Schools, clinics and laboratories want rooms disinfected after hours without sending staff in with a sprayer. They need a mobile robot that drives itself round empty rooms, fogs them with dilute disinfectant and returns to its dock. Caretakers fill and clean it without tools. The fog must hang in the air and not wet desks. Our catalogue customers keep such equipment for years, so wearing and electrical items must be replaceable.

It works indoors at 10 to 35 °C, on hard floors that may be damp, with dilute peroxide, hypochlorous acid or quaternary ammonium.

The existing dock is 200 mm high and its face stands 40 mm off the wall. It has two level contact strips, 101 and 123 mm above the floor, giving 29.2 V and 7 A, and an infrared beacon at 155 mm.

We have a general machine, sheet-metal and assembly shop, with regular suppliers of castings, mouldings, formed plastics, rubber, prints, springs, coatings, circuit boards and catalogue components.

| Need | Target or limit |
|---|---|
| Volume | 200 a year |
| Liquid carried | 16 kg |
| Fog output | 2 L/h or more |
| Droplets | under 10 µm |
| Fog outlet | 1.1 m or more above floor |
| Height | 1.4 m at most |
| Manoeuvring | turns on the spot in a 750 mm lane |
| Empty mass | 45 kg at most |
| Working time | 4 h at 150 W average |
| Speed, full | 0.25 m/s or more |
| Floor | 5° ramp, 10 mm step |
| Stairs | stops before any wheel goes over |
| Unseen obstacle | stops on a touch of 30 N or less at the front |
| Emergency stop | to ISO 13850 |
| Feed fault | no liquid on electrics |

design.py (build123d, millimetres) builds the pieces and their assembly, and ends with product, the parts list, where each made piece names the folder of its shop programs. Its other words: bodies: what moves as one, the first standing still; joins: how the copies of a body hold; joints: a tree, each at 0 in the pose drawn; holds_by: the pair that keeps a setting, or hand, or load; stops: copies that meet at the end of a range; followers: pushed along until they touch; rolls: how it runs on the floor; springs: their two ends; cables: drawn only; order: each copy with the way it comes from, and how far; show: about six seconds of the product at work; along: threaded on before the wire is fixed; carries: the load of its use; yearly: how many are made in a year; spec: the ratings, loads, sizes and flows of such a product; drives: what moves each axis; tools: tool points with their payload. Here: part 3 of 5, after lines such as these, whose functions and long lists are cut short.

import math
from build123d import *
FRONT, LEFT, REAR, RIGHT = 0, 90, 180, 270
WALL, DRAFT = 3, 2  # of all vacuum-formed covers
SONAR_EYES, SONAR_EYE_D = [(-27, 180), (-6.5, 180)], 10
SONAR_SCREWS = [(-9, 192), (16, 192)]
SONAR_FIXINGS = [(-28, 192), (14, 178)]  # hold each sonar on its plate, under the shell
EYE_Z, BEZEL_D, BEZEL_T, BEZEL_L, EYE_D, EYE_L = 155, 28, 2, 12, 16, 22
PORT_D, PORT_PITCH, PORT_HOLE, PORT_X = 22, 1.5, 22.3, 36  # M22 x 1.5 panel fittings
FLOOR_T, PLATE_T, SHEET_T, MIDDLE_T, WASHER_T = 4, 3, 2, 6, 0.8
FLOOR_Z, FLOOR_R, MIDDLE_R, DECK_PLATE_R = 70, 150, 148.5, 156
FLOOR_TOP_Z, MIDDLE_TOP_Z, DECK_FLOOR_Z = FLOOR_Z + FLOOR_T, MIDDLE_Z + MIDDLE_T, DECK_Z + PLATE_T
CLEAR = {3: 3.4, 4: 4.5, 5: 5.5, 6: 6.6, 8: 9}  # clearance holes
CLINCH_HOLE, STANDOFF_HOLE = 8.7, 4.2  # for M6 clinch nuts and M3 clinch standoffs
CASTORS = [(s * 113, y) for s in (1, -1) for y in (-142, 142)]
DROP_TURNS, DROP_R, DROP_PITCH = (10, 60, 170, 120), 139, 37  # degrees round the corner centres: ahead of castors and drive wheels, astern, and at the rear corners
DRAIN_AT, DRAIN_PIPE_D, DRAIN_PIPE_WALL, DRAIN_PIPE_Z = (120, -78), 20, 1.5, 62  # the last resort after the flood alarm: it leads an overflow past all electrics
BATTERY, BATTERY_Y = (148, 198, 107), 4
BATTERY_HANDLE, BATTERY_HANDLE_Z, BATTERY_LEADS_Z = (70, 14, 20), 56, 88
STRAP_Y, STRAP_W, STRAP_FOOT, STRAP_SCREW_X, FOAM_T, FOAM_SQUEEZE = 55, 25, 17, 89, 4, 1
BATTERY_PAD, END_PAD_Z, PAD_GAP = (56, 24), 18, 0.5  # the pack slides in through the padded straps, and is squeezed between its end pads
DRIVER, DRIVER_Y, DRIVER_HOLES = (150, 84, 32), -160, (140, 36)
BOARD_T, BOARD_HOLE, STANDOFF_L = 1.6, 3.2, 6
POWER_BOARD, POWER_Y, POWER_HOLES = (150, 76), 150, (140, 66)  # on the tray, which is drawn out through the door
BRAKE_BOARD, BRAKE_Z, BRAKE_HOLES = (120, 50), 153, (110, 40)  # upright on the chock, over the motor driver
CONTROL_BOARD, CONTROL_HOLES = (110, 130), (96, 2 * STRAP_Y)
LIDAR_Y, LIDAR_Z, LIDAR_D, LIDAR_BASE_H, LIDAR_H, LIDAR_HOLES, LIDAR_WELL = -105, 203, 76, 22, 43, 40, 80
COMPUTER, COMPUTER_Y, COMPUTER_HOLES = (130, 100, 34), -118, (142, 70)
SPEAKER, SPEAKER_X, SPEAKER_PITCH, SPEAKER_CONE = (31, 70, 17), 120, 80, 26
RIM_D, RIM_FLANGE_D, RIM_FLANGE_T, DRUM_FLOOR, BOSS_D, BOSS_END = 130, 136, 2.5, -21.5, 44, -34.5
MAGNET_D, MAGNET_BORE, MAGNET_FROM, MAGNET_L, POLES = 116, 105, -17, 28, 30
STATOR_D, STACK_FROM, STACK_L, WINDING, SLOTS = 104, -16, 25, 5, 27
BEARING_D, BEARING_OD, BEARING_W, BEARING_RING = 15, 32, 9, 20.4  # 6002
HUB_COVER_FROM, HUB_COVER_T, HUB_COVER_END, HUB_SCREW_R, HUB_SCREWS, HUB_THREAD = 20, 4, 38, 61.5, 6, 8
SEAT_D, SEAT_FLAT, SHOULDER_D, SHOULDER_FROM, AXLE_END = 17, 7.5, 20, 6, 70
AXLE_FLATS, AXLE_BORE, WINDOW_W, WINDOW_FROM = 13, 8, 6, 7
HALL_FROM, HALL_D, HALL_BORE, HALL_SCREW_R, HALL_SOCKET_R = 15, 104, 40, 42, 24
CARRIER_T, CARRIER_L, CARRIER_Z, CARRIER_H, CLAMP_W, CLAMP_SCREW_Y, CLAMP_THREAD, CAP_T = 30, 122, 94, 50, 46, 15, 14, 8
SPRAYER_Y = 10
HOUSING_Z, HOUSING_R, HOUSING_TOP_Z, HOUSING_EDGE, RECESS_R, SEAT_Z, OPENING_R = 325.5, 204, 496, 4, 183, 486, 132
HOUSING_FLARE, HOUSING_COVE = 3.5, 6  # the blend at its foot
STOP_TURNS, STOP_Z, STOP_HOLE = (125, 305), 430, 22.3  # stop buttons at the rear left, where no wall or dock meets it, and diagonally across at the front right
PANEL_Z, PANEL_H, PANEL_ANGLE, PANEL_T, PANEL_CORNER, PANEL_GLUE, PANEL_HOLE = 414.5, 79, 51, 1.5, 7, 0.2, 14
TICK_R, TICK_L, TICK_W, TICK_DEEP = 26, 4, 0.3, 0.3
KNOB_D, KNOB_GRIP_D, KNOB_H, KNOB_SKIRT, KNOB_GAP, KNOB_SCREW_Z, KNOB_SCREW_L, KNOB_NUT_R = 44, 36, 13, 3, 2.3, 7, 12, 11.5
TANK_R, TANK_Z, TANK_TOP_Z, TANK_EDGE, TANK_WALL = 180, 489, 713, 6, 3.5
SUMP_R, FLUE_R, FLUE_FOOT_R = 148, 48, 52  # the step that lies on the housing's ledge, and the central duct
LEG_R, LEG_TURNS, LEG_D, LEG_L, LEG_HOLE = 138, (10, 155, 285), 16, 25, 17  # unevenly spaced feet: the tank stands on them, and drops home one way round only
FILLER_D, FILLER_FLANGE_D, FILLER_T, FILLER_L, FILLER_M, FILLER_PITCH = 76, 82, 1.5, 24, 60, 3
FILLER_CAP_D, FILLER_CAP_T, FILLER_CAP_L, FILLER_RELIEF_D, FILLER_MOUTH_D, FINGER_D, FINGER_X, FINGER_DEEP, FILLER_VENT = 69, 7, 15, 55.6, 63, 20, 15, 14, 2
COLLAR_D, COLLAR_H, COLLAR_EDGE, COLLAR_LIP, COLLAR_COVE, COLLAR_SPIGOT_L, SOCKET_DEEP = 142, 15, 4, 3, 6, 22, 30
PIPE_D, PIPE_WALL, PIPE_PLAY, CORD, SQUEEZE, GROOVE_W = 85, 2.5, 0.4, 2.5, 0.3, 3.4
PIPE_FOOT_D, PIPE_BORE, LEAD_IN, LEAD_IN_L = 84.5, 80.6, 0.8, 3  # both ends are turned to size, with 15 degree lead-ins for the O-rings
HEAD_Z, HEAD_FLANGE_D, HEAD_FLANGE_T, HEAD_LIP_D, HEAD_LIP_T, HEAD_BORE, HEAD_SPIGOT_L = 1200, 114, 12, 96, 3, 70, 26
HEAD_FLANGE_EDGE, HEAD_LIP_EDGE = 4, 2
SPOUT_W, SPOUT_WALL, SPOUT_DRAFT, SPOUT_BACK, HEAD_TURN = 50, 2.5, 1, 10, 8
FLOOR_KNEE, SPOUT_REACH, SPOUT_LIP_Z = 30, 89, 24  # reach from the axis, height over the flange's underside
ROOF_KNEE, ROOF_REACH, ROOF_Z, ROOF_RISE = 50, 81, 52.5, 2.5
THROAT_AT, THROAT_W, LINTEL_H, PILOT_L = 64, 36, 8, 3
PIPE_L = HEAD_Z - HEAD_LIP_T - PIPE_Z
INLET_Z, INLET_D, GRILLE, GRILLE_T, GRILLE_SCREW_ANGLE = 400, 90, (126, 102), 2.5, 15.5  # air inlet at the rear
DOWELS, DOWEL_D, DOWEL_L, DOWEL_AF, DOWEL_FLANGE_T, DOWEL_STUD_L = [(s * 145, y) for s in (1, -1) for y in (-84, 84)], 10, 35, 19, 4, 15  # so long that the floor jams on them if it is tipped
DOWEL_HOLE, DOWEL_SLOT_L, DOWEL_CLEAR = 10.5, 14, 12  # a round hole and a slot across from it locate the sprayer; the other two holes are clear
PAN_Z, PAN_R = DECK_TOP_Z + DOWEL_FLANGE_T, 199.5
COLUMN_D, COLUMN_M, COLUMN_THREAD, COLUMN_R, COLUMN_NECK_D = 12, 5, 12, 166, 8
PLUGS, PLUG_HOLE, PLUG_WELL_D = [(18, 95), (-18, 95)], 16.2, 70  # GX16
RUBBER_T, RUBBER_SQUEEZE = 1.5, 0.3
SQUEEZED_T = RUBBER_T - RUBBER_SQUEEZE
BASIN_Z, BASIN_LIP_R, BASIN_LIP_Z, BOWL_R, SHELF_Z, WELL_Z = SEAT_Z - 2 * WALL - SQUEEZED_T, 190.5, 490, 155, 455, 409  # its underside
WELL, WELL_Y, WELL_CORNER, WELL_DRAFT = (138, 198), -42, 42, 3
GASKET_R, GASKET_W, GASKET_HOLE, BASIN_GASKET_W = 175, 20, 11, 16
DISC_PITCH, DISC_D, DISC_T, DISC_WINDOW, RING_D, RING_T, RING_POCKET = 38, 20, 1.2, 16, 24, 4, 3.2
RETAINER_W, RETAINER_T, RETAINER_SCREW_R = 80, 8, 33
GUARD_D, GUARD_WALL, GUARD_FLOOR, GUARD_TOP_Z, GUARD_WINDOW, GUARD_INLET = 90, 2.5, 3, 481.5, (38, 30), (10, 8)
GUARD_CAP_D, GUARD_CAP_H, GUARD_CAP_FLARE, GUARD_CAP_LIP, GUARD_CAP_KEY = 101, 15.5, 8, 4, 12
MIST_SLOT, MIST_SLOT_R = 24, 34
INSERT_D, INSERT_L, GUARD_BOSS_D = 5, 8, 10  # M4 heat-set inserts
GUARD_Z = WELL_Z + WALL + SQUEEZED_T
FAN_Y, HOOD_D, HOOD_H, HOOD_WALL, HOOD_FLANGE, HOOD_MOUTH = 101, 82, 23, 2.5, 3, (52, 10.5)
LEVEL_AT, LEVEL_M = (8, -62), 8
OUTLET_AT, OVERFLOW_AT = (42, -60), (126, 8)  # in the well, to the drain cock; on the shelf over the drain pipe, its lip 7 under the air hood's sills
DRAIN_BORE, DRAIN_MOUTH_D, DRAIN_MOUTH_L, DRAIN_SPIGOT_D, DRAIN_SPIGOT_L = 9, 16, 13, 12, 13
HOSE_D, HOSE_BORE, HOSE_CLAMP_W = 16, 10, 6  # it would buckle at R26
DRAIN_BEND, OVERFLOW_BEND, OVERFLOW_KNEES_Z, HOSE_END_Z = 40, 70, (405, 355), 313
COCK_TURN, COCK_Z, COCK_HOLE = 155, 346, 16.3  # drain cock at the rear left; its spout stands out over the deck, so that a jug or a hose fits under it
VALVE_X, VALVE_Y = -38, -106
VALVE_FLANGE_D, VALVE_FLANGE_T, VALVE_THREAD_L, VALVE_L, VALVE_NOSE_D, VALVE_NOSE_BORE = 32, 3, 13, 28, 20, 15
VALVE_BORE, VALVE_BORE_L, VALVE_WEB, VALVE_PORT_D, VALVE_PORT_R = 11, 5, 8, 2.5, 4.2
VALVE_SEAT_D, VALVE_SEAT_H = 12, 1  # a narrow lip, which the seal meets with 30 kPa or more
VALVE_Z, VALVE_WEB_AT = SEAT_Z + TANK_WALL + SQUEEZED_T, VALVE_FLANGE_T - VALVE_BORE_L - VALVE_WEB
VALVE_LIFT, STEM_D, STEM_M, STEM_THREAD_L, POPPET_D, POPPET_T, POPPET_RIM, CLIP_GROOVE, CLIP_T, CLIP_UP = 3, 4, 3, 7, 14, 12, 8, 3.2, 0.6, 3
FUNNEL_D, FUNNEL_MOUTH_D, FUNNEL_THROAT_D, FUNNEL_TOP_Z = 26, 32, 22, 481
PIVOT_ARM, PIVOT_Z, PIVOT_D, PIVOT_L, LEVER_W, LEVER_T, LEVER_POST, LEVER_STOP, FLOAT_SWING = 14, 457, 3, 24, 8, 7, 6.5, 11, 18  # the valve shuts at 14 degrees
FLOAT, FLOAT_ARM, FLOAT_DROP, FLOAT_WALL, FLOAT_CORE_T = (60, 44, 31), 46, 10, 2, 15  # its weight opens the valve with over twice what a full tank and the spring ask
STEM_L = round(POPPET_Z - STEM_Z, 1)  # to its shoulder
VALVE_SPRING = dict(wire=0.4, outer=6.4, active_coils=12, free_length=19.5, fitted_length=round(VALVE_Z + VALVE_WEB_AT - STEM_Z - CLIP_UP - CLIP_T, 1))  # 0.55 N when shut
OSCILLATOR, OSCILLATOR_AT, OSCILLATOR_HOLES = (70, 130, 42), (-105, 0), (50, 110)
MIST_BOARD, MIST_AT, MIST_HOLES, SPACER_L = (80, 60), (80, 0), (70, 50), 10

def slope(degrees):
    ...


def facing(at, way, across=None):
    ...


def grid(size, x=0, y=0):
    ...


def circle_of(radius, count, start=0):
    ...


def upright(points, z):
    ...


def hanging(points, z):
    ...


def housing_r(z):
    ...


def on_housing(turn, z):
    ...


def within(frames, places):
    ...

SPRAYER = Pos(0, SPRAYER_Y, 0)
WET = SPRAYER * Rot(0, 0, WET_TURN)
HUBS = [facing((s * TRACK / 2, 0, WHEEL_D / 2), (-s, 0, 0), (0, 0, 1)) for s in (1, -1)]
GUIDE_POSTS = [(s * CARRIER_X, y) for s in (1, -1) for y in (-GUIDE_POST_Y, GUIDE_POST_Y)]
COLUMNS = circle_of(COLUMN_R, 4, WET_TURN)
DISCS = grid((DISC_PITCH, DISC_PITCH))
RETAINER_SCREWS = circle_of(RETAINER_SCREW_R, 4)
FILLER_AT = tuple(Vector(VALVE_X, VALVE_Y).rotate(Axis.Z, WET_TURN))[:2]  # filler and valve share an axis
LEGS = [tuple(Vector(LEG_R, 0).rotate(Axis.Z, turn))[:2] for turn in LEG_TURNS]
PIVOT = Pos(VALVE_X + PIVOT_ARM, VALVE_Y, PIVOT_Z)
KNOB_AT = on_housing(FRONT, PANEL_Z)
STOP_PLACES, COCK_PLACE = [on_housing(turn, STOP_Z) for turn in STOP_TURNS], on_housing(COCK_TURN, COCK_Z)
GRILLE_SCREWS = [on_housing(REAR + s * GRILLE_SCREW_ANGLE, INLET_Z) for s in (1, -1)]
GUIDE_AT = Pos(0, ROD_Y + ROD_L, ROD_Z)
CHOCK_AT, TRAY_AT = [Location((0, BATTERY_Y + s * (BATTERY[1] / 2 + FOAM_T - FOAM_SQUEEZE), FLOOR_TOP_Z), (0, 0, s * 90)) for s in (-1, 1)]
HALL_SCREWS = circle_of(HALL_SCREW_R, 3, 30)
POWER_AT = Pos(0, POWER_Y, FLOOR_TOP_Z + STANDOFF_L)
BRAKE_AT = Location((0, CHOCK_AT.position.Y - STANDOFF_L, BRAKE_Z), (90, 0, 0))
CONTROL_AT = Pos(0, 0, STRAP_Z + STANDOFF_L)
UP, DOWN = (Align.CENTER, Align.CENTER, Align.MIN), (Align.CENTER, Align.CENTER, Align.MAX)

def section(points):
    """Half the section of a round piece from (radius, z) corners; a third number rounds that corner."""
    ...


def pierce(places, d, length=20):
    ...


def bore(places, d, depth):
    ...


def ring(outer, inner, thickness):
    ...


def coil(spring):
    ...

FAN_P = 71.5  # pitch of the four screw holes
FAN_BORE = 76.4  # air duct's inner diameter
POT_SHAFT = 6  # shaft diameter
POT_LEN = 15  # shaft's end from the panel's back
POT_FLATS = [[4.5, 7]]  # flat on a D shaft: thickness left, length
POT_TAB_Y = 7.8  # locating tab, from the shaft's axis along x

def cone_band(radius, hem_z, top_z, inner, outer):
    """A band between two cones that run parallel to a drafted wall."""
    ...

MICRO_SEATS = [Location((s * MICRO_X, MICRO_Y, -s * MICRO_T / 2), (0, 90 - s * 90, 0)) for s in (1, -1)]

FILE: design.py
def make_sprayer_floor():
    with BuildPart() as floor:
        Cylinder(PAN_R, PLATE_T, align=UP)
        pierce(DOWELS[:1], DOWEL_HOLE)
        pierce(DOWELS[1:3], DOWEL_CLEAR)
        with BuildSketch():
            with Locations(DOWELS[3]):
                SlotOverall(DOWEL_SLOT_L, DOWEL_HOLE, rotation=math.degrees(math.atan2(*DOWELS[3][::-1])))  # points at the round hole
        extrude(amount=PLATE_T, mode=Mode.SUBTRACT)
        pierce(COLUMNS, CLEAR[COLUMN_M])
        pierce(PLUGS, PLUG_HOLE)
        pierce([(DRAIN_AT[0], DRAIN_AT[1] - SPRAYER_Y)], HOSE_D + 0.2)
        pierce(grid(OSCILLATOR_HOLES, *OSCILLATOR_AT) + grid(MIST_HOLES, *MIST_AT), CLEAR[3])
    return floor.part


COLUMN_L, COLUMN_NECK_L = BASIN_Z - PAN_Z - PLATE_T, WALL + SQUEEZED_T


def make_column():  # its neck passes basin and gasket, and sets the gasket's squeeze
    rod, neck, top = COLUMN_D / 2, COLUMN_NECK_D / 2, COLUMN_L + COLUMN_NECK_L
    with BuildPart() as column:
        revolve(section([(0, 0), (rod - 0.5, 0), (rod, 0.5), (rod, COLUMN_L), (neck, COLUMN_L), (neck, top - 0.3), (neck - 0.3, top), (0, top)]), Axis.Z)
        bore([Pos(0, 0, top), Rot(180, 0, 0)], COLUMN_M, COLUMN_THREAD)
    return column.part


def housing_skin(inset, hem_z=HOUSING_Z):
    top, seat, knee = HOUSING_TOP_Z - inset, SEAT_Z - inset, HOUSING_Z + HOUSING_FLARE - inset * slope(22.5)
    with BuildPart() as solid:
        revolve(section([(0, hem_z), (housing_r(knee) - inset + knee - hem_z, hem_z), (housing_r(knee) - inset, knee, HOUSING_COVE + inset), (housing_r(top) - inset, top, HOUSING_EDGE - inset),
                         (RECESS_R + inset + (top - SEAT_Z) * slope(2 * DRAFT), top, HOUSING_EDGE - inset), (RECESS_R + inset - inset * slope(2 * DRAFT), seat, 3 + inset), (0, seat)]), Axis.Z)
    return solid.part


HOUSING_HOLES = [([KNOB_AT], 7.3), ([KNOB_AT * Pos(POT_TAB_Y, 0, 0)], 3), (upright(COLUMNS, SEAT_Z), CLEAR[COLUMN_M]), (GRILLE_SCREWS, CLEAR[3]),
                 (STOP_PLACES, STOP_HOLE), ([COCK_PLACE], COCK_HOLE), (upright(LEGS, SEAT_Z), LEG_HOLE)]


def make_housing():
    with BuildPart() as housing:
        add(housing_skin(0))
        add(housing_skin(WALL, HOUSING_Z - 10), mode=Mode.SUBTRACT)
        pierce([(0, 0, SEAT_Z)], 2 * OPENING_R)  # under the tank
        pierce([on_housing(REAR, INLET_Z)], INLET_D, 30)
        for places, d in HOUSING_HOLES:
            pierce(places, d, 8)
    return housing.part


PANEL_R = round(housing_r(PANEL_Z) + PANEL_GLUE, 1)


def make_panel():  # about the middle of its back; z points out
    axis = Axis((0, 0, -PANEL_R), (0, 1, 0))
    with BuildPart() as panel:
        with BuildSketch(Plane.YZ.offset(0)) as edge:
            Rectangle(PANEL_H, PANEL_T, align=(Align.CENTER, Align.MIN))
        revolve(edge.sketch.rotate(axis, -PANEL_ANGLE / 2), axis, PANEL_ANGLE)
        fillet(panel.edges().filter_by(lambda e: abs(e.length - PANEL_T) < 0.01), PANEL_CORNER)
        pierce([(0, 0)], PANEL_HOLE)
        for turn in (0, 90, 180, 270):  # the knob's ticks
            x, y = tuple(Vector(TICK_R, 0).rotate(Axis.Z, turn))[:2]
            with Locations(Pos(0, y, -PANEL_R) * Rot(0, math.degrees(x / PANEL_R), 0) * Location((0, 0, PANEL_R + PANEL_T), (0, 0, turn))):
                Box(TICK_L, TICK_W, 2 * TICK_DEEP, mode=Mode.SUBTRACT)
    return panel.part


POT_SEAT = 3.17  # from the housing's face to the potentiometer's, in the hollow of the wall


KNOB_SCREW = facing((0, -KNOB_GRIP_D / 2, KNOB_SCREW_Z), (0, -1, 0), (0, 0, 1))  # from below


def make_knob():
    socket, flat = POT_LEN - POT_SEAT - KNOB_GAP, POT_FLATS[0]
    with BuildPart() as knob:
        revolve(section([(0, 0), (KNOB_D / 2, 0), (KNOB_D / 2, KNOB_SKIRT - 1), (KNOB_GRIP_D / 2 + 1, KNOB_SKIRT + 1, 1.5), (KNOB_GRIP_D / 2, KNOB_H, 1.5), (0, KNOB_H)]), Axis.Z)
        bore([Rot(180, 0, 0)], PANEL_HOLE, socket - flat[1] + 0.3)  # room for the bush
        with BuildSketch():
            Circle(POT_SHAFT / 2 + 0.1)
            with Locations((0, flat[0] - POT_SHAFT / 2)):
                Rectangle(POT_SHAFT, POT_SHAFT, align=(Align.CENTER, Align.MIN), mode=Mode.SUBTRACT)
        extrude(amount=socket, mode=Mode.SUBTRACT)  # for a 6 mm D shaft
        bore([KNOB_SCREW * Pos(0, 0, 2)], CLEAR[3], KNOB_GRIP_D / 2)
        with Locations((0, -KNOB_NUT_R, 0)):
            Box(5.8, 2.7, KNOB_SCREW_Z + 3.4, align=(Align.CENTER, Align.MIN, Align.MIN), mode=Mode.SUBTRACT)  # slot for the set screw's nut
        with Locations((0, KNOB_GRIP_D / 2 - 6, KNOB_H)):
            Box(1, 7, 1, mode=Mode.SUBTRACT)  # pointer
    return knob.part


def make_grille():
    with BuildPart() as grille:
        with BuildSketch(Plane(on_housing(REAR, INLET_Z)).offset(-20)):
            RectangleRounded(*GRILLE, 24)
        extrude(amount=30)
        add(cone_band(HOUSING_R, HOUSING_Z, HOUSING_TOP_Z, 0, GRILLE_T), mode=Mode.INTERSECT)
        with BuildSketch(Plane(on_housing(REAR, INLET_Z)).offset(-20)):
            for y in range(-36, 37, 6):
                with Locations((0, y)):
                    SlotOverall(round(2 * math.sqrt((INLET_D / 2 - 2) ** 2 - y ** 2)), 3)
            Rectangle(3, INLET_D, mode=Mode.SUBTRACT)
        extrude(amount=30, mode=Mode.SUBTRACT)
        pierce(GRILLE_SCREWS, CLEAR[3])
    return grille.part


# ---- Sprayer: the wet parts

def basin_skin(inset, lip_z=BASIN_LIP_Z):
    flange, shelf, floor, lean = BASIN_Z + inset, SHELF_Z + inset, WELL_Z + inset, slope(WELL_DRAFT)
    with BuildPart() as solid:
        revolve(section([(0, shelf), (BOWL_R - inset - (BASIN_Z - shelf) * lean, shelf, 6 - inset), (BOWL_R - inset, flange, 2 + inset), (BASIN_LIP_R - inset, flange, 5 - inset),
                         (BASIN_LIP_R - inset + (lip_z - flange) * lean, lip_z), (0, lip_z)]), Axis.Z)
        with BuildSketch(Plane.XY.offset(floor)):
            less = inset + (SHELF_Z - floor) * lean
            with Locations((0, WELL_Y)):
                RectangleRounded(WELL[0] - 2 * less, WELL[1] - 2 * less, WELL_CORNER - less)
        extrude(amount=shelf - floor, taper=-WELL_DRAFT)
        fillet(solid.edges().group_by(Axis.Z)[0], 7 - inset)
        fillet(solid.faces().filter_by(Plane.XY).filter_by_position(Axis.Z, shelf - 0.01, shelf + 0.01)[0].inner_wires()[0].edges(), 2 + inset)
    return solid.part


FAN_SCREWS = grid((FAN_P, FAN_P), 0, FAN_Y)

BASIN_HOLES = [(upright(circle_of(COLUMN_R, 4), BASIN_Z + WALL), COLUMN_NECK_D + 0.5), (upright(FAN_SCREWS, SHELF_Z + WALL), CLEAR[5]), (upright(DISCS, WELL_Z + WALL), DISC_WINDOW),
               (upright(RETAINER_SCREWS, WELL_Z + WALL), CLEAR[4]), (upright([LEVEL_AT], WELL_Z + WALL), LEVEL_M + 0.3),
               (upright([OUTLET_AT], WELL_Z + WALL) + upright([OVERFLOW_AT], SHELF_Z + WALL), PORT_HOLE)]


def make_basin():
    with BuildPart() as basin:
        add(basin_skin(0))
        add(basin_skin(WALL), mode=Mode.SUBTRACT)
        pierce([(0, FAN_Y, SHELF_Z + WALL)], FAN_BORE, 8)
        for places, d in BASIN_HOLES:
            pierce(places, d, 8)
    return basin.part


def make_basin_gasket():
    with BuildPart() as gasket:
        add(ring(2 * COLUMN_R + BASIN_GASKET_W, 2 * COLUMN_R - BASIN_GASKET_W, RUBBER_T))
        pierce(circle_of(COLUMN_R, 4), COLUMN_NECK_D + 0.5)
    return gasket.part


def make_disc_retainer():
    with BuildPart() as retainer:
        Box(RETAINER_W, RETAINER_W, RETAINER_T, align=DOWN)
        with Locations(*DISCS):
            CounterBoreHole(DISC_WINDOW / 2, RING_D / 2 + 0.1, RING_POCKET)
        pierce(RETAINER_SCREWS, CLEAR[4])
    return retainer.part


def guard_plan():
    """The chimney's circle, and the arm that stands under funnel and pivot."""
    left, right, end = VALVE_X - FUNNEL_D / 2, VALVE_X + PIVOT_ARM + LEVER_STOP + 4, VALVE_Y - FUNNEL_D / 2 - 3
    with BuildSketch() as outline:
        Circle(GUARD_D / 2)
        with Locations((left, end)):
            RectangleRounded(right - left, -end, 8, align=(Align.MIN, Align.MIN))
    return outline.sketch


def make_guard_gasket():
    with BuildPart() as gasket:
        extrude(guard_plan(), RUBBER_T)
        pierce(DISCS, DISC_WINDOW + 2)
        pierce(RETAINER_SCREWS, CLEAR[4])
    return gasket.part


def funnel(top):
    with BuildPart() as cup:
        revolve(section([(0, 0), (FUNNEL_D / 2, 0), (FUNNEL_D / 2, top - 8), (FUNNEL_MOUTH_D / 2, top - 3), (FUNNEL_MOUTH_D / 2, top), (FUNNEL_MOUTH_D / 2 - 1, top), (VALVE_NOSE_D / 2, top - 6), (0, top - 6)]), Axis.Z)
    return cup.part


def make_splash_guard():  # a chimney over the discs, with an arm that carries the float's pivot
    high, pivot = GUARD_TOP_Z - GUARD_Z, Vector(PIVOT.position) - Vector(0, 0, GUARD_Z)
    with BuildPart() as guard:
        Cylinder(GUARD_D / 2, high, align=UP)
        extrude(guard_plan(), GUARD_FLOOR)
        bore([(0, 0, high)], GUARD_D - 2 * GUARD_WALL, high - GUARD_FLOOR)
        with PolarLocations(GUARD_D / 2, 4, 45):
            with Locations((0, 0, high)):
                Box(20, *GUARD_WINDOW, align=DOWN, mode=Mode.SUBTRACT)  # air comes in just above the liquid, facing each disc
        with PolarLocations(GUARD_D / 2, 4):
            with Locations((0, 0, GUARD_FLOOR)):
                Box(10, *GUARD_INLET, align=UP, mode=Mode.SUBTRACT)  # liquid comes in below
        pierce(DISCS, DISC_WINDOW + 2, 8)

        # The screws come from the dry side into blind bosses.
        with Locations(*upright(RETAINER_SCREWS, 0)):
            Cylinder(GUARD_BOSS_D / 2, INSERT_L + 4, align=UP)
        bore(hanging(RETAINER_SCREWS, 0), INSERT_D, INSERT_L + 2.5)

        # A funnel leads the nose of the tank's valve over the lever. The nose stands on its ledge, so the tank's floor can't sag and spoil the setting.
        top, ledge = FUNNEL_TOP_Z - GUARD_Z, VALVE_Z - VALVE_L - GUARD_Z
        with Locations((pivot.X, pivot.Y, 0)):
            Box(10, PIVOT_L, pivot.Z + 4, align=UP)
        with Locations((VALVE_X, VALVE_Y, 0)):
            add(funnel(top))
            with Locations((0, 0, ledge)):
                Cylinder(FUNNEL_THROAT_D / 2, top, align=UP, mode=Mode.SUBTRACT)
            with Locations((0, 0, GUARD_FLOOR)):
                Cylinder(VALVE_NOSE_BORE / 2, top, align=UP, mode=Mode.SUBTRACT)
                Box(FUNNEL_D, *GUARD_INLET, align=(Align.MAX, Align.CENTER, Align.MIN), mode=Mode.SUBTRACT)  # the liquid's way into the basin
        with Locations((pivot.X, pivot.Y, pivot.Z + 1)):
            Box(18, LEVER_W + 1, 22, mode=Mode.SUBTRACT)  # the fork
        with Locations((pivot.X + LEVER_STOP, pivot.Y, 0)):
            Box(6, LEVER_W, pivot.Z - LEVER_T / 2, align=UP)  # the float's lower stop
        pierce([Location(pivot, (90, 0, 0))], CLEAR[PIVOT_D], PIVOT_L)
    return guard.part


def make_guard_cap():  # catches the fountains, and shuts the flue to all but the air that has passed them; lifts off, so that the discs can be wiped
    spigot, rim, collar = GUARD_D / 2 - GUARD_WALL - 0.3, GUARD_D / 2, GUARD_CAP_D / 2
    inner, roof = spigot - 2, GUARD_CAP_H - GUARD_WALL
    with BuildPart() as cap:
        revolve(section([(inner, -GUARD_CAP_LIP), (spigot, -GUARD_CAP_LIP), (spigot, 0), (rim, 0), (collar, GUARD_CAP_FLARE), (collar, GUARD_CAP_H - 1), (collar - 1, GUARD_CAP_H), (0, GUARD_CAP_H),
                         (0, roof), (collar - GUARD_WALL, roof), (collar - GUARD_WALL, GUARD_CAP_FLARE + 1), (inner, 0)]), Axis.Z)
        with BuildSketch():
            with PolarLocations(spigot, 4, 45):
                Rectangle(16, GUARD_WINDOW[0] - 0.6)
            Circle(rim, mode=Mode.INTERSECT)
            Circle(inner, mode=Mode.SUBTRACT)
        extrude(amount=-GUARD_CAP_KEY)
        with BuildSketch(Plane.XY.offset(roof)):
            with PolarLocations(MIST_SLOT_R, 4):
                RectangleRounded(MIST_SLOT, MIST_SLOT, 3)
        extrude(amount=GUARD_WALL, mode=Mode.SUBTRACT)
    return cap.part


def make_float_lever():  # about its pivot
    with BuildPart() as lever:
        with Locations((-PIVOT_ARM - 5, 0, 0)):
            Box(PIVOT_ARM + 5 + FLOAT_ARM, LEVER_W, LEVER_T, align=(Align.MIN, Align.CENTER, Align.CENTER))
        with Locations((-PIVOT_ARM, 0, LEVER_T / 2)):
            Cylinder(LEVER_W / 2 - 0.2, LEVER_POST, align=UP)  # reaches up into the valve's nose
        with Locations((FLOAT_ARM, 0, 0)):
            Box(FLOAT[0] / 3, LEVER_W, FLOAT_DROP, align=(Align.MAX, Align.CENTER, Align.MAX))
        with BuildSketch(Plane.XY.offset(-FLOAT_DROP)):
            with Locations((FLOAT_ARM, 0)):
                SlotOverall(*FLOAT[:2])
        extrude(amount=-FLOAT[2])
        with Locations((FLOAT_ARM, 0, -FLOAT_DROP - FLOAT[2])):
            add(make_float_core(0), mode=Mode.SUBTRACT)
        pierce([Rot(90, 0, 0)], CLEAR[PIVOT_D])
    return lever.part


def make_float_core(oversize=0.6):  # closed-cell foam
    with BuildPart() as core:
        with BuildSketch():
            SlotOverall(FLOAT[0] - 2 * FLOAT_WALL + oversize, FLOAT[1] - 2 * FLOAT_WALL + oversize)
        extrude(amount=FLOAT_CORE_T)
    return core.part


def hood_flange(thickness):
    with BuildPart() as flange:
        with BuildSketch():
            RectangleRounded(HOOD_D + 0.5, HOOD_D + 0.5, 5.5)
            Circle(HOOD_D / 2 - HOOD_WALL, mode=Mode.SUBTRACT)
        extrude(amount=thickness)
        pierce(grid((FAN_P, FAN_P)), CLEAR[5])
    return flange.part


def make_air_hood():  # lets the fan's air out high on its flanks; the blank side stops what sloshes out of the well
    with BuildPart() as hood:
        add(hood_flange(HOOD_FLANGE))
        Cylinder(HOOD_D / 2, HOOD_H, align=UP)
        fillet(hood.edges().group_by(Axis.Z)[-1], 2)
        Cylinder(HOOD_D / 2 - HOOD_WALL, HOOD_H - HOOD_WALL, align=UP, mode=Mode.SUBTRACT)
        with Locations((0, 0, HOOD_H - HOOD_WALL)):
            Box(2 * HOOD_D, *HOOD_MOUTH, align=DOWN, mode=Mode.SUBTRACT)
    return hood.part


def make_hood_gasket():  # keeps condensate on the shelf out of the fan
    return hood_flange(RUBBER_T)


def make_tank_gasket():
    with BuildPart() as gasket:
        add(ring(2 * GASKET_R, 2 * (GASKET_R - GASKET_W), FOAM_T))
        pierce(COLUMNS, GASKET_HOLE)
    return gasket.part


def make_valve_body():  # its nose shields the stem, so that the tank can be set down without draining
    thread, guide, nose, web_top = PORT_D / 2, STEM_D / 2 + 0.1, VALVE_NOSE_D / 2, VALVE_WEB_AT + VALVE_WEB
    seat, lip = VALVE_SEAT_D / 2, VALVE_FLANGE_T + VALVE_SEAT_H
    with BuildPart() as body:
        revolve(section([(guide, VALVE_WEB_AT), (VALVE_NOSE_BORE / 2, VALVE_WEB_AT), (VALVE_NOSE_BORE / 2, -VALVE_L), (nose - 1, -VALVE_L), (nose, 1 - VALVE_L), (nose, -VALVE_THREAD_L), (thread, 1 - VALVE_THREAD_L),
                         (thread, -3), (thread - 1, -3), (thread - 1, 0), (VALVE_FLANGE_D / 2, 0), (VALVE_FLANGE_D / 2, VALVE_FLANGE_T - 0.5), (VALVE_FLANGE_D / 2 - 0.5, VALVE_FLANGE_T), (seat + VALVE_SEAT_H, VALVE_FLANGE_T),
                         (seat, lip), (VALVE_BORE / 2, lip), (VALVE_BORE / 2, web_top), (guide, web_top)]), Axis.Z)
        bore(upright(circle_of(VALVE_PORT_R, 4), web_top), VALVE_PORT_D, VALVE_WEB)
    return body.part


def make_valve_stem():
    stem, groove, stud, top = STEM_D / 2, CLIP_GROOVE / 2, STEM_M / 2, STEM_L + STEM_THREAD_L
    with BuildPart() as rod:
        revolve(section([(0, 0), (stem - 1, 0), (stem, 1), (stem, CLIP_UP), (groove, CLIP_UP), (groove, CLIP_UP + CLIP_T + 0.05), (stem, CLIP_UP + CLIP_T + 0.05), (stem, STEM_L),
                         (stud - 0.4, STEM_L), (stud - 0.4, STEM_L + 1), (stud, STEM_L + 1), (stud, top - 0.4), (stud - 0.4, top), (0, top)]), Axis.Z)
    return rod.part


def make_poppet():
    with BuildPart() as poppet:
        revolve(section([(0, 0), (POPPET_D / 2, 0), (POPPET_D / 2, POPPET_RIM), (POPPET_D / 2 - 3, POPPET_T), (0, POPPET_T)]), Axis.Z)
        bore([Rot(180, 0, 0)], STEM_M, STEM_THREAD_L + 1)
    return poppet.part


def make_poppet_seal():
    return ring(POPPET_D, STEM_D - 1, RUBBER_T)


def make_valve_gasket():
    return ring(VALVE_FLANGE_D, PORT_D, RUBBER_T)


def make_valve_spring():
    return coil(VALVE_SPRING)


def make_drain_body():  # sealed in the basin's floor as the valve is in the tank's
    thread, mouth, spigot, hole = PORT_D / 2, DRAIN_MOUTH_D / 2, DRAIN_SPIGOT_D / 2, DRAIN_BORE / 2
    floor, end = VALVE_FLANGE_T - DRAIN_MOUTH_L, -VALVE_THREAD_L - DRAIN_SPIGOT_L
    with BuildPart() as body:
        revolve(section([(hole, end), (spigot - 1, end), (spigot, end + 2), (spigot, -VALVE_THREAD_L), (thread - 1, -VALVE_THREAD_L), (thread, 1 - VALVE_THREAD_L), (thread, -3), (thread - 1, -3), (thread - 1, 0),
                         (VALVE_FLANGE_D / 2, 0), (VALVE_FLANGE_D / 2, VALVE_FLANGE_T - 1), (VALVE_FLANGE_D / 2 - 1, VALVE_FLANGE_T), (mouth + LEAD_IN, VALVE_FLANGE_T), (mouth, VALVE_FLANGE_T - LEAD_IN_L),
                         (mouth, floor), (hole, floor)]), Axis.Z)
    return body.part


OUTLET_PLACE, OVERFLOW_PLACE = DRAINS = [WET * Pos(*spot, z + WALL + SQUEEZED_T) for spot, z in ((OUTLET_AT, WELL_Z), (OVERFLOW_AT, SHELF_Z))]
COCK_AT = SPRAYER * COCK_PLACE


def hose(corners, radius):
    with BuildPart() as tube:
        with BuildLine() as path:
            FilletPolyline(*corners, radius=radius)
        with BuildSketch(Plane(corners[0])):
            Circle(HOSE_D / 2)
            Circle(HOSE_BORE / 2, mode=Mode.SUBTRACT)
        sweep(path=path.line)
    return tube.part


def make_drain_hose():
    x, y, z = OUTLET_PLACE.position - Vector(0, 0, VALVE_THREAD_L + 1)
    return hose([(x, y, z), (x, y, COCK_Z), *[(COCK_AT * Pos(0, 0, -reach)).position for reach in (2 * COCK_TAIL_L, COCK_THREAD_L + 1)]], DRAIN_BEND)


def make_overflow_hose():
    x, y, z = OVERFLOW_PLACE.position - Vector(0, 0, VALVE_THREAD_L + 1)
    return hose([(x, y, z), (x, y, OVERFLOW_KNEES_Z[0]), (*DRAIN_AT, OVERFLOW_KNEES_Z[1]), (*DRAIN_AT, HOSE_END_Z)], OVERFLOW_BEND)


def make_hose_clamp():  # as pinched shut
    with BuildPart() as clamp:
        with BuildSketch():
            Circle(HOSE_D / 2 + 0.4)
            with Locations((HOSE_D / 2 + 1, 0)):
                RectangleRounded(5, 6, 1)  # the ear
            Circle(HOSE_D / 2 - 0.2, mode=Mode.SUBTRACT)
        extrude(amount=HOSE_CLAMP_W / 2, both=True)
    return clamp.part


# ---- Tank, pipe and head

def tank_skin(inset):
    top, ledge, sump, edge = TANK_TOP_Z - inset, TANK_Z + inset, SEAT_Z + inset, TANK_EDGE - inset
    with BuildPart() as solid:
        revolve(section([(FLUE_FOOT_R + inset, sump, edge), (SUMP_R - inset / 4, sump), (SUMP_R + 6 - inset / 4, ledge), (TANK_R - inset, ledge, edge), (TANK_R - inset, top, edge), (FLUE_R + inset, top, edge)]), Axis.Z)
    return solid.part


def make_tank():
    with BuildPart() as tank:
        add(tank_skin(0))
        add(tank_skin(TANK_WALL), mode=Mode.SUBTRACT)
        pierce([(*FILLER_AT, TANK_TOP_Z)], FILLER_D)
        pierce([(*FILLER_AT, SEAT_Z)], PORT_HOLE)  # outlet
    return tank.part


def make_tank_foot():
    with BuildPart() as foot:
        Cylinder(LEG_D / 2, LEG_L, align=DOWN)
        chamfer(foot.edges().sort_by(Axis.Z)[0], 3)
    return foot.part


FILLER_SEAT = FILLER_T - FILLER_CAP_T - SQUEEZED_T  # the cap lies flush


def make_filler_neck(hole_d=FILLER_M):
    body, recess, mouth, hole = FILLER_D / 2 - 0.2, FILLER_CAP_D / 2 + 0.5, FILLER_MOUTH_D / 2, hole_d / 2
    with BuildPart() as neck:
        revolve(section([(hole, -FILLER_L), (body - 1, -FILLER_L), (body, 1 - FILLER_L), (body, 0), (FILLER_FLANGE_D / 2, 0), (FILLER_FLANGE_D / 2, 0.5), (FILLER_FLANGE_D / 2 - 1, FILLER_T),
                         (recess + 0.5, FILLER_T), (recess, FILLER_T - 0.5), (recess, FILLER_SEAT), (mouth, FILLER_SEAT), (hole, FILLER_SEAT + hole - mouth)]), Axis.Z)
    return neck.part


FINGERS, FILLER_RELIEF_L = [(FINGER_X, 0), (-FINGER_X, 0)], 1.5 * FILLER_PITCH


def make_filler_cap():
    head, thread, relief, vent = FILLER_CAP_D / 2, FILLER_M / 2, FILLER_RELIEF_D / 2, FILLER_VENT / 2
    with BuildPart() as cap:
        revolve(section([(vent, -FILLER_CAP_L), (relief, -FILLER_CAP_L), (thread, thread - relief - FILLER_CAP_L), (thread, -FILLER_RELIEF_L), (relief, -FILLER_RELIEF_L), (relief, 0), (head, 0),
                         (head, FILLER_CAP_T - 0.5), (head - 0.5, FILLER_CAP_T), (vent, FILLER_CAP_T)]), Axis.Z)
        bore(upright(FINGERS, FILLER_CAP_T), FINGER_D, FINGER_DEEP)  # turned by finger and thumb
    return cap.part


def make_filler_gasket():
    return ring(FILLER_CAP_D, FILLER_RELIEF_D, RUBBER_T)


PIPE_RING_Z = COLLAR_H - 9  # in the collar
HEAD_RING_Z = -HEAD_SPIGOT_L + 9  # on the head


def make_collar():
    socket, groove, ledge = (PIPE_FOOT_D + PIPE_PLAY) / 2, PIPE_FOOT_D / 2 + CORD - SQUEEZE, COLLAR_H - SOCKET_DEEP
    throat, lip, top = PIPE_D / 2 - PIPE_WALL - 1, socket + 1.5, COLLAR_H + COLLAR_LIP
    with BuildPart() as collar:
        revolve(section([(throat, -COLLAR_SPIGOT_L), (FLUE_R - 2, -COLLAR_SPIGOT_L), (FLUE_R - 1, 1 - COLLAR_SPIGOT_L), (FLUE_R - 1, 0), (COLLAR_D / 2, 0), (COLLAR_D / 2 - 1, COLLAR_H, COLLAR_EDGE),
                         (lip + COLLAR_LIP, COLLAR_H, COLLAR_COVE), (lip, top), (socket + 0.5, top), (socket, top - 0.5),
                         (socket, PIPE_RING_Z + GROOVE_W / 2), (groove, PIPE_RING_Z + GROOVE_W / 2), (groove, PIPE_RING_Z - GROOVE_W / 2), (socket, PIPE_RING_Z - GROOVE_W / 2), (socket, ledge), (throat, ledge)]), Axis.Z)
    return collar.part


PIPE_FOOT_L, PIPE_BORE_L = SOCKET_DEEP + COLLAR_LIP + 1, HEAD_SPIGOT_L - HEAD_LIP_T + 2


def make_pipe():
    outer, inner, foot, mouth = PIPE_D / 2, PIPE_D / 2 - PIPE_WALL, PIPE_FOOT_D / 2, PIPE_BORE / 2
    with BuildPart() as pipe:
        revolve(section([(inner, 0), (foot - LEAD_IN, 0), (foot, LEAD_IN_L), (foot, PIPE_FOOT_L - 1), (outer, PIPE_FOOT_L), (outer, PIPE_L), (mouth + LEAD_IN, PIPE_L), (mouth, PIPE_L - LEAD_IN_L),
                         (mouth, PIPE_L - PIPE_BORE_L + 1), (inner, PIPE_L - PIPE_BORE_L)]), Axis.Z)
    return pipe.part


def make_head_socket():
    spigot, groove, hole = (PIPE_BORE - PIPE_PLAY) / 2, PIPE_BORE / 2 - CORD + SQUEEZE, HEAD_BORE / 2
    with BuildPart() as socket:
        revolve(section([(hole, -HEAD_SPIGOT_L), (spigot - 1, -HEAD_SPIGOT_L), (spigot, 1 - HEAD_SPIGOT_L), (spigot, HEAD_RING_Z - GROOVE_W / 2), (groove, HEAD_RING_Z - GROOVE_W / 2), (groove, HEAD_RING_Z + GROOVE_W / 2),
                         (spigot, HEAD_RING_Z + GROOVE_W / 2), (spigot, -HEAD_LIP_T), (HEAD_LIP_D / 2, -HEAD_LIP_T, HEAD_LIP_EDGE), (HEAD_LIP_D / 2, 0), (HEAD_FLANGE_D / 2, 0, HEAD_FLANGE_EDGE),
                         (HEAD_FLANGE_D / 2, HEAD_FLANGE_T, 1), (hole + 0.5, HEAD_FLANGE_T), (hole, HEAD_FLANGE_T - 0.5)]), Axis.Z)
    return socket.part


PINWHEEL = [Rot(0, 0, turn) for turn in (0, 90, 180, 270)]
SPOUT_FLOOR = [(1 - SPOUT_BACK, HEAD_FLANGE_T), (FLOOR_KNEE, HEAD_FLANGE_T), (SPOUT_REACH, SPOUT_LIP_Z)]
SPOUT_RIM = [(-SPOUT_BACK, ROOF_Z), (ROOF_KNEE, ROOF_Z), (ROOF_REACH, ROOF_Z + ROOF_RISE)]


def spouts(side_view, inset=0, draft=SPOUT_DRAFT):
    """Four prisms with one side view, each beside the axis like the sails of a pinwheel."""
    with BuildPart() as one:
        with BuildSketch(Plane.YZ.offset(-1)):
            Polygon(*[(-reach, z) for reach, z in side_view], align=None)
        extrude(amount=SPOUT_W + 2, dir=(1, 0, 0))
        with BuildSketch(Plane.XZ):
            Polygon(*[(SPOUT_W / 2 + s * (SPOUT_W / 2 - inset + (z - ROOF_Z) * slope(draft)), z) for s, z in ((-1, 0), (1, 0), (1, 2 * ROOF_Z), (-1, 2 * ROOF_Z))], align=None)
        extrude(amount=2 * SPOUT_REACH, both=True, mode=Mode.INTERSECT)
    with BuildPart() as four:
        with Locations(*PINWHEEL):
            add(one.part)
    return four.part


def head_inlet():
    with BuildPart() as inlet:
        with BuildSketch(Plane.XY.offset(HEAD_FLANGE_T - PILOT_L)):
            Circle(HEAD_BORE / 2 - SPOUT_WALL)
        extrude(amount=ROOF_Z, taper=-SPOUT_DRAFT)
    return inlet.part


def make_head():
    floor = [(reach + SPOUT_WALL * (reach < 0), z + SPOUT_WALL) for reach, z in SPOUT_FLOOR]
    with BuildPart() as room:
        add(spouts([*floor, (SPOUT_REACH, ROOF_Z + 8), (SPOUT_WALL - SPOUT_BACK, ROOF_Z + 8)], SPOUT_WALL))
        with BuildSketch(Plane.XY.offset(HEAD_FLANGE_T)):
            with Locations(*within(PINWHEEL, [Pos(SPOUT_W / 2 + s * (THROAT_W / 2 + 3), -THROAT_AT) for s in (1, -1)])):
                Rectangle(7, 3.2)
        extrude(amount=ROOF_Z, taper=SPOUT_DRAFT, mode=Mode.SUBTRACT)  # the cheeks of each throat
    with BuildPart() as head:
        add(spouts([*SPOUT_FLOOR, floor[-1], *SPOUT_RIM[::-1]]))
        add(room.part, mode=Mode.SUBTRACT)
        with Locations((0, 0, HEAD_FLANGE_T - PILOT_L)):
            Cylinder(HEAD_BORE / 2 - 0.15, PILOT_L + SPOUT_WALL / 2, align=UP)  # pilot in the socket
        add(head_inlet(), mode=Mode.SUBTRACT)
    return head.part


def make_head_lid():
    with BuildPart() as lid:
        add(spouts([*SPOUT_RIM, *[(reach, z + SPOUT_WALL) for reach, z in SPOUT_RIM[::-1]]], draft=0))
        with BuildSketch(Plane.XY.offset(ROOF_Z + SPOUT_WALL)):
            with Locations(*within(PINWHEEL, [Pos(SPOUT_W / 2, -THROAT_AT)])):
                Rectangle(THROAT_W, 2)
        extrude(amount=-LINTEL_H - SPOUT_WALL, taper=SPOUT_DRAFT)  # lintels, which locate the lid between the cheeks
    return lid.part


# ---- Other bought units, by their outside

COIL_R, COIL_L, COIL_W, TOOTH_W, YOKE_D, STATOR_HUB_D, TERMINAL_R = 42.5, 11, 8, 4, 72, 28, 27
SONAR, SONAR_AT = (58, 26, 12), (-6, 5)
SONAR_THREADS = [(x, z - SONAR_EYES[0][1]) for x, z in SONAR_SCREWS + SONAR_FIXINGS]
DROP, EAR_T = (29.5, 13, 13.5), 3
DRIVER_STRIP, DRIVER_STRIP_Y = (116, 12, 10), 22
DRIVER_TERMINALS = dict(left_phases=44, left_sensors=26, power=10, bus=-8, right_sensors=-26, right_phases=-44)
COMPUTER_SOCKETS = dict(power=52, controller=34, usb=16, lidar=-14, lan=-36)
ANTENNA = (80, 15, 1)
PORT_L, PORT_FLANGE_D = 28, 26
GX_D, GX_FRONT, GX_BACK, GX_FLANGE_D, GX_BORE, GX_NUT, GX_NUT_T, GX_PLUG_L = 16, 11.5, 7.5, 19, 13.2, 18, 2, 39
LEVEL_FLANGE, LEVEL_STEM_D, LEVEL_STEM_L, LEVEL_THREAD_L, LEVEL_FLOAT, LEVEL_LIFT = 5, 7, 52, 12, (19, 16), 6
LEVEL_RESTS = (7, 30)  # the lower float stops the mist with 25 mm over the discs, the upper raises the flood alarm at 48; the valve keeps 33 to 39, and the overflow is at 54
COCK_M, COCK_THREAD_L, COCK_TAIL_L, COCK_FLANGE, COCK_L, COCK_BORE, COCK_NUT = 16, 11, 27, (22, 3), 42, 7, (20, 4)
COCK_PLUG_AT, COCK_PLUG_D, COCK_BOSS, COCK_HANDLE, COCK_SPOUT_AT, COCK_SPOUT_L = 17, 12, (18, 20), (24, 6, 9), 35, 24
STRAINER, STRAINER_WALL, STRAINER_WINDOW, STRAINER_GRIP = (36, 26), 2, (16, 17), 0.6  # its rim is stretched over the valve's flange


def make_stator_core():
    with BuildPart() as core:
        with BuildSketch(Plane.XY.offset(STACK_FROM)):
            Circle(STATOR_D / 2)
            Circle(STATOR_D / 2 - 2.5, mode=Mode.SUBTRACT)
            with PolarLocations(STATOR_D / 2, SLOTS, 180 / SLOTS):
                Rectangle(8, 2, mode=Mode.SUBTRACT)
            with PolarLocations(COIL_R, SLOTS):
                Rectangle(COIL_L + 5, TOOTH_W)
            Circle(YOKE_D / 2)
        extrude(amount=STACK_L)
        bore([(0, 0, STACK_FROM + STACK_L)], YOKE_D - 12, STACK_L / 2 - 2)
        bore(hanging([(0, 0)], STACK_FROM), YOKE_D - 12, STACK_L / 2 - 2)
        with Locations((0, 0, SHOULDER_FROM)):
            Cylinder(STATOR_HUB_D / 2, STACK_L, align=DOWN)
        with BuildSketch():
            Circle(SEAT_D / 2)
            with Locations((SEAT_FLAT + 5.05, 0)):
                Rectangle(10, SEAT_D, mode=Mode.SUBTRACT)
        extrude(amount=STACK_L, both=True, mode=Mode.SUBTRACT)
    return core.part


def make_stator_winding():
    top = STACK_FROM + STACK_L + WINDING
    with BuildPart() as winding:
        for turn in range(SLOTS):
            with BuildSketch(Plane(Rot(0, 0, 360 / SLOTS * turn) * facing((COIL_R, 0, STACK_FROM + STACK_L / 2), (1, 0, 0), (0, 1, 0)))):
                Rectangle(COIL_W, STACK_L + 2 * WINDING - 2)
                Rectangle(TOOTH_W, STACK_L, mode=Mode.SUBTRACT)
            extrude(amount=COIL_L / 2, both=True)
        with Locations((0, 0, top - 3)):
            add(ring(2 * COIL_R + 2, YOKE_D, 3))  # the ring of coil ends
        with Locations(((TERMINAL_R + YOKE_D / 2 + 1) / 2, 0, top - 1)):
            Box(YOKE_D / 2 + 1 - TERMINAL_R, 6, WINDING - 1, align=DOWN)  # where the phases leave
        with Locations(*upright(HALL_SCREWS, HALL_FROM)):
            Cylinder(3, WINDING + 0.5, align=DOWN)
        bore(upright(HALL_SCREWS, HALL_FROM), 3, WINDING)
    return winding.part


def make_magnet_ring():
    with BuildPart() as rotor:
        add(ring(MAGNET_D - 0.1, MAGNET_BORE, MAGNET_L))
        with PolarLocations(MAGNET_BORE / 2, POLES):
            Box(5, 0.8, MAGNET_L, align=UP, mode=Mode.SUBTRACT)
    return rotor.part


def case(size, corner):
    with BuildPart() as body:
        with BuildSketch():
            RectangleRounded(*size[:2], corner)
        extrude(amount=size[2])
    return body.part


def make_battery():
    with BuildPart() as battery:
        add(case(BATTERY, 5))
        with BuildSketch(Plane.XY.offset(BATTERY_HANDLE_Z)):  # the strap that it is pulled out by
            with Locations((0, BATTERY[1] / 2)):
                RectangleRounded(BATTERY_HANDLE[0], 2 * BATTERY_HANDLE[1], 10)
                RectangleRounded(BATTERY_HANDLE[0] - 3, 2 * BATTERY_HANDLE[1] - 3, 8.5, mode=Mode.SUBTRACT)
        extrude(amount=BATTERY_HANDLE[2] / 2, both=True)
    return battery.part


def make_driver():
    with BuildPart() as driver:
        add(case((*DRIVER[:2], EAR_T), 3))
        add(case((DRIVER_HOLES[0] - 12, *DRIVER[1:]), 3))
        with Locations((0, DRIVER_STRIP_Y, DRIVER[2])):
            Box(*DRIVER_STRIP, align=UP)
        with Locations(*[(0, -8 * k, DRIVER[2]) for k in range(5)]):
            Box(DRIVER[0], 4, 10, mode=Mode.SUBTRACT)  # fins
        pierce(grid(DRIVER_HOLES), CLEAR[4])
    return driver.part


def make_computer():
    with BuildPart() as computer:
        add(case((COMPUTER_HOLES[0] + 10, COMPUTER_HOLES[1] + 14, EAR_T), 3))
        add(case(COMPUTER, 5))
        with Locations((0, 0, COMPUTER[2])):
            with GridLocations(10, 0, 12, 1):
                Box(5, COMPUTER[1], 12, mode=Mode.SUBTRACT)  # fins
        pierce(grid(COMPUTER_HOLES), CLEAR[3])
    return computer.part


def make_speaker():
    with BuildPart() as speaker:
        add(case(SPEAKER, 4))
        add(case((10, SPEAKER_PITCH + 8, EAR_T), 4))
        bore([Rot(180, 0, 0)], SPEAKER_CONE, 2)  # the cone, face down
        pierce([(0, s * SPEAKER_PITCH / 2) for s in (1, -1)], CLEAR[3])
    return speaker.part


def make_lidar_base():
    with BuildPart() as base:
        Cylinder(LIDAR_D / 2, LIDAR_BASE_H, align=UP)
        Cylinder(10, LIDAR_BASE_H + 8, align=UP)  # the head's bearing
        bore(hanging(grid((LIDAR_HOLES, LIDAR_HOLES)), 0), 3, 6)
    return base.part


def make_lidar_head():
    with BuildPart() as head:
        revolve(section([(10.05, LIDAR_BASE_H + 0.5), (LIDAR_D / 2 - 2, LIDAR_BASE_H + 0.5), (LIDAR_D / 2 - 3, LIDAR_H, 3), (0, LIDAR_H), (0, LIDAR_BASE_H + 8.05), (10.05, LIDAR_BASE_H + 8.05)]), Axis.Z)
        bore([facing((x, -LIDAR_D / 2, LIDAR_H - 9), (0, -1, 0)) for x in (-11, 11)], 11, 9)  # sender and receiver
    return head.part


def make_side_sonar():  # z = 0 lies on the side plate
    with BuildPart() as sonar:
        with Locations((*SONAR_AT, -SONAR[2])):
            add(case(SONAR, 3))
        with Locations(*[(x, z - SONAR_EYES[0][1]) for x, z in SONAR_EYES]):
            Cylinder(SONAR_EYE_D / 2, PLATE_T - 0.2, align=UP)
        bore(SONAR_THREADS, 3, 7)
    return sonar.part


def make_eye():
    with BuildPart() as eye:
        Cylinder(EYE_D / 2, EYE_L, align=DOWN)
        chamfer(eye.edges().filter_by(GeomType.CIRCLE), 0.5)
    return eye.part


def make_drop_sensor():
    with BuildPart() as sensor:
        add(case(DROP, 1))
        add(case((DROP_PITCH + 7.5, 7.5, EAR_T), 3.5))
        pierce([(s * DROP_PITCH / 2, 0) for s in (1, -1)], BOARD_HOLE)
        bore([(x, 0, DROP[2]) for x in (-10, 9)], 7, 1)
    return sensor.part


def make_port(mouth):
    with BuildPart() as port:
        Cylinder(PORT_FLANGE_D / 2, 2, align=UP)
        Cylinder(PORT_D / 2, PORT_L, align=DOWN)
        with Locations((0, 0, 2)):
            Box(*mouth, 14, align=DOWN, mode=Mode.SUBTRACT)
    return port.part


def make_gx_socket():  # z = 0 is the panel's back
    with BuildPart() as socket:
        revolve(section([(0, -GX_BACK), (GX_D / 2, -GX_BACK), (GX_D / 2, -2.5), (GX_FLANGE_D / 2, -2.5), (GX_FLANGE_D / 2, 0), (GX_D / 2, 0), (GX_D / 2, GX_FRONT), (GX_BORE / 2, GX_FRONT), (GX_BORE / 2, 1), (0, 1)]), Axis.Z)
    return socket.part


def make_gx_plug():  # as plugged in
    sleeve, start, body = GX_BORE / 2 - 0.15, PLATE_T + GX_NUT_T + 0.5, GX_FLANGE_D / 2 - 1
    with BuildPart() as plug:
        revolve(section([(0, 1), (sleeve, 1), (sleeve, GX_FRONT + 0.2), (GX_D / 2, GX_FRONT + 0.2), (GX_D / 2, start), (GX_FLANGE_D / 2, start), (GX_FLANGE_D / 2, 15), (body, 15), (body, GX_PLUG_L - 10),
                         (5.5, GX_PLUG_L - 7), (5.5, GX_PLUG_L + 1), (0, GX_PLUG_L + 1)]), Axis.Z)
    return plug.part


def make_mist_disc():
    with BuildPart() as disc:
        with Locations((0, 0, RING_T / 2)):
            Cylinder(DISC_D / 2, DISC_T)
    return disc.part


def make_disc_ring():
    with BuildPart() as seal:
        add(ring(RING_D, DISC_WINDOW, RING_T))
        add(make_mist_disc(), mode=Mode.SUBTRACT)
    return seal.part


def make_oscillator():
    with BuildPart() as unit:
        add(case(OSCILLATOR, 2))
        with Locations((-OSCILLATOR[0] / 4 + 2, 0, OSCILLATOR[2])):
            with GridLocations(8, 0, 4, 1):
                Box(5, OSCILLATOR[1], OSCILLATOR[2] - 10, align=DOWN, mode=Mode.SUBTRACT)  # fins
        bore(hanging(grid(OSCILLATOR_HOLES), 0), 3, 7)
    return unit.part


def make_level_stem():  # z = 0 is the wet face of the basin
    with BuildPart() as stem:
        Cylinder(LEVEL_M / 2, LEVEL_THREAD_L, align=DOWN)
        Cylinder(8, LEVEL_FLANGE, align=UP)
        Cylinder(LEVEL_STEM_D / 2, LEVEL_STEM_L, align=UP)
        with Locations(*[(0, 0, z) for z in (*LEVEL_RESTS, LEVEL_STEM_L + 1)]):
            Cylinder(6, 1, align=DOWN)  # the floats' stops
    return stem.part


COCK_PLUG, COCK_SPOUT = [Location((0, 0, reach), (-90, 0, 0)) for reach in (COCK_PLUG_AT, COCK_SPOUT_AT)]  # their z points up

def make_cock_body():  # z = 0 is the housing's face, and y points up
    tail, barrel = DRAIN_SPIGOT_D / 2, COCK_M / 2
    with BuildPart() as body:
        revolve(section([(0, -COCK_TAIL_L), (tail - 1, -COCK_TAIL_L), (tail, 2 - COCK_TAIL_L), (tail, -COCK_THREAD_L), (barrel, -COCK_THREAD_L), (barrel, COCK_L, 2), (0, COCK_L)]), Axis.Z)
        Cylinder(COCK_FLANGE[0] / 2, COCK_FLANGE[1], align=UP)
        with Locations(COCK_PLUG):
            Cylinder(COCK_BOSS[0] / 2, COCK_BOSS[1])
        with Locations(COCK_SPOUT):
            Cylinder(tail - 1, COCK_SPOUT_L, align=DOWN)  # takes a 10 mm hose
            Cylinder(COCK_BORE / 2 - 0.2, COCK_SPOUT_L, align=DOWN, mode=Mode.SUBTRACT)
        bore([(0, 0, COCK_SPOUT_AT + COCK_BORE / 2)], COCK_BORE, 2 * COCK_L)
        bore([COCK_PLUG * Pos(0, 0, COCK_BOSS[1] / 2)], COCK_PLUG_D + 0.04, COCK_BOSS[1] - 3)
    return body.part


def make_cock_plug():  # shut: its handle lies across the barrel
    with BuildPart() as plug:
        with Locations((0, 0, COCK_BOSS[1] / 2 + 0.5)):
            Box(*COCK_HANDLE, align=UP)
            fillet(plug.edges().filter_by(Axis.Z), 2)
            Cylinder(COCK_PLUG_D / 2, COCK_BOSS[1] - 2.52, align=DOWN)
        pierce([Rot(0, 90, 0)], COCK_BORE)
    return plug.part


def make_strainer():  # the mesh in its windows is left out
    outer, socket, high = STRAINER[0] / 2, (VALVE_FLANGE_D - STRAINER_GRIP) / 2, STRAINER[1]
    with BuildPart() as cup:
        revolve(section([(socket, 0), (outer, 0), (outer, high, 2), (0, high), (0, high - STRAINER_WALL), (socket - 1.5, high - STRAINER_WALL), (socket - 1.5, VALVE_FLANGE_T), (socket, VALVE_FLANGE_T)]), Axis.Z)
        with Locations((0, 0, VALVE_FLANGE_T + 1.5)), PolarLocations(socket, 4):
            Box(12, *STRAINER_WINDOW, align=UP, mode=Mode.SUBTRACT)
    return cup.part


# ---- Standard parts

BUTTON_HEAD = {3: (5.7, 1.65, 2), 4: (7.6, 2.2, 2.5), 5: (9.5, 2.75, 3), 6: (10.5, 3.3, 4), 8: (14, 4.4, 5)}  # ISO 7380: across, high, key
PAN_HEAD = {2.2: (4.2, 1.8), 2.9: (5.5, 2.4), 4.8: (9.1, 4)}  # tapping screws: across, high


def screw(d, length, head, key):
    """A screw from the outline of its head, with a hexagon socket."""
    top = head[-1][1]
    with BuildPart() as piece:
        revolve(section([(0, -length), (0.4 * d, -length), (d / 2, 0.1 * d - length), *head, (0, top)]), Axis.Z)
        with BuildSketch(Plane.XY.offset(top)):
            RegularPolygon(key / 2, 6, major_radius=False)
        extrude(amount=-0.35 * d, mode=Mode.SUBTRACT)
    return piece.part


def button_screw(d, length):
    across, high, key = BUTTON_HEAD[d]
    return screw(d, length, [(d / 2, 0), (across / 2, 0), (across / 2, 0.3 * high), (0.4 * across, 0.7 * high), (0.62 * key, high)], key)


def tapping_screw(d, length):
    across, high = PAN_HEAD[d]
    with BuildPart() as piece:
        revolve(section([(0, -length), (0.1 * d, -length), (d / 2, 0.8 * d - length), (d / 2, 0), (across / 2, 0), (across / 2, 0.55 * high), (across / 3, high), (0, high)]), Axis.Z)
        with Locations(Location((0, 0, high), (0, 0, 0)), Location((0, 0, high), (0, 0, 90))):
            Box(across / 2, d / 5, high, mode=Mode.SUBTRACT)
    return piece.part


def hex_nut(d, flats, high, collar=0):
    with BuildPart() as nut:
        with BuildSketch():
            RegularPolygon(flats / 2, 6, major_radius=False)
        extrude(amount=high)
        if collar:
            Cylinder(flats / 2 - 0.5, high + collar, align=UP)
        pierce([(0, 0)], d, 4 * high)
    return nut.part


def make_clinch_nut():
    with BuildPart() as nut:
        revolve(section([(3, -0.9), (CLINCH_HOLE / 2, -0.9), (CLINCH_HOLE / 2, 0), (5.5, 0), (5.5, 4), (3, 4)]), Axis.Z)
    return nut.part


def make_insert():
    with BuildPart() as insert:
        Cylinder(INSERT_D / 2, INSERT_L, align=DOWN)
        bore([(0, 0)], 4, INSERT_L)
    return insert.part


def o_ring(inside, cord=CORD):
    with BuildPart() as piece:
        Torus((inside + cord) / 2, cord / 2)
    return piece.part


def make_clip():
    with BuildPart() as clip:
        add(ring(7, CLIP_GROOVE, CLIP_T))
        Box(7, CLIP_GROOVE - 0.4, CLIP_T, align=(Align.MIN, Align.CENTER, Align.MIN), mode=Mode.SUBTRACT)
    return clip.part


def make_set_screw():
    with BuildPart() as piece:
        Cylinder(1.5, KNOB_SCREW_L, align=DOWN)
        chamfer(piece.edges().filter_by(GeomType.CIRCLE), 0.35)
        with BuildSketch():
            RegularPolygon(0.75, 6, major_radius=False)
        extrude(amount=-2, mode=Mode.SUBTRACT)
    return piece.part


# ---- Where the units stand

SWIVELS = [Location((x, y, FLOOR_Z), (0, 0, -90)) for x, y in CASTORS]
BEARINGS = within(HUBS, upright([(0, 0)], DRUM_FLOOR - BEARING_W) + upright([(0, 0)], HUB_COVER_FROM))
BUSHES = upright(GUIDE_POSTS, CARRIER_Z + CARRIER_H / 2) + hanging(GUIDE_POSTS, CARRIER_Z + CARRIER_H / 2)
CAP_AT = Pos(0, 0, -AXLE_FLATS / 2)
STRAPS = upright([(0, -STRAP_Y), (0, STRAP_Y)], FLOOR_TOP_Z)
BATTERY_PADS = within(STRAPS, [Pos(0, 0, BATTERY[2] + PAD_GAP)]) + within([CHOCK_AT, TRAY_AT], [facing((0, 0, END_PAD_Z), (-1, 0, 0), (0, 1, 0))])
BATTERY_PADS += within(STRAPS, [facing((s * (BATTERY[0] / 2 + PAD_GAP), 0, BATTERY[2] / 2), (s, 0, 0), (0, 0, 1)) for s in (1, -1)])
BOARD_SCREWS = [p for place, holes in ((POWER_AT, POWER_HOLES), (CONTROL_AT, CONTROL_HOLES), (BRAKE_AT, BRAKE_HOLES)) for p in within([place], upright(grid(holes), BOARD_T))]
MICROS = within([GUIDE_AT], MICRO_SEATS)
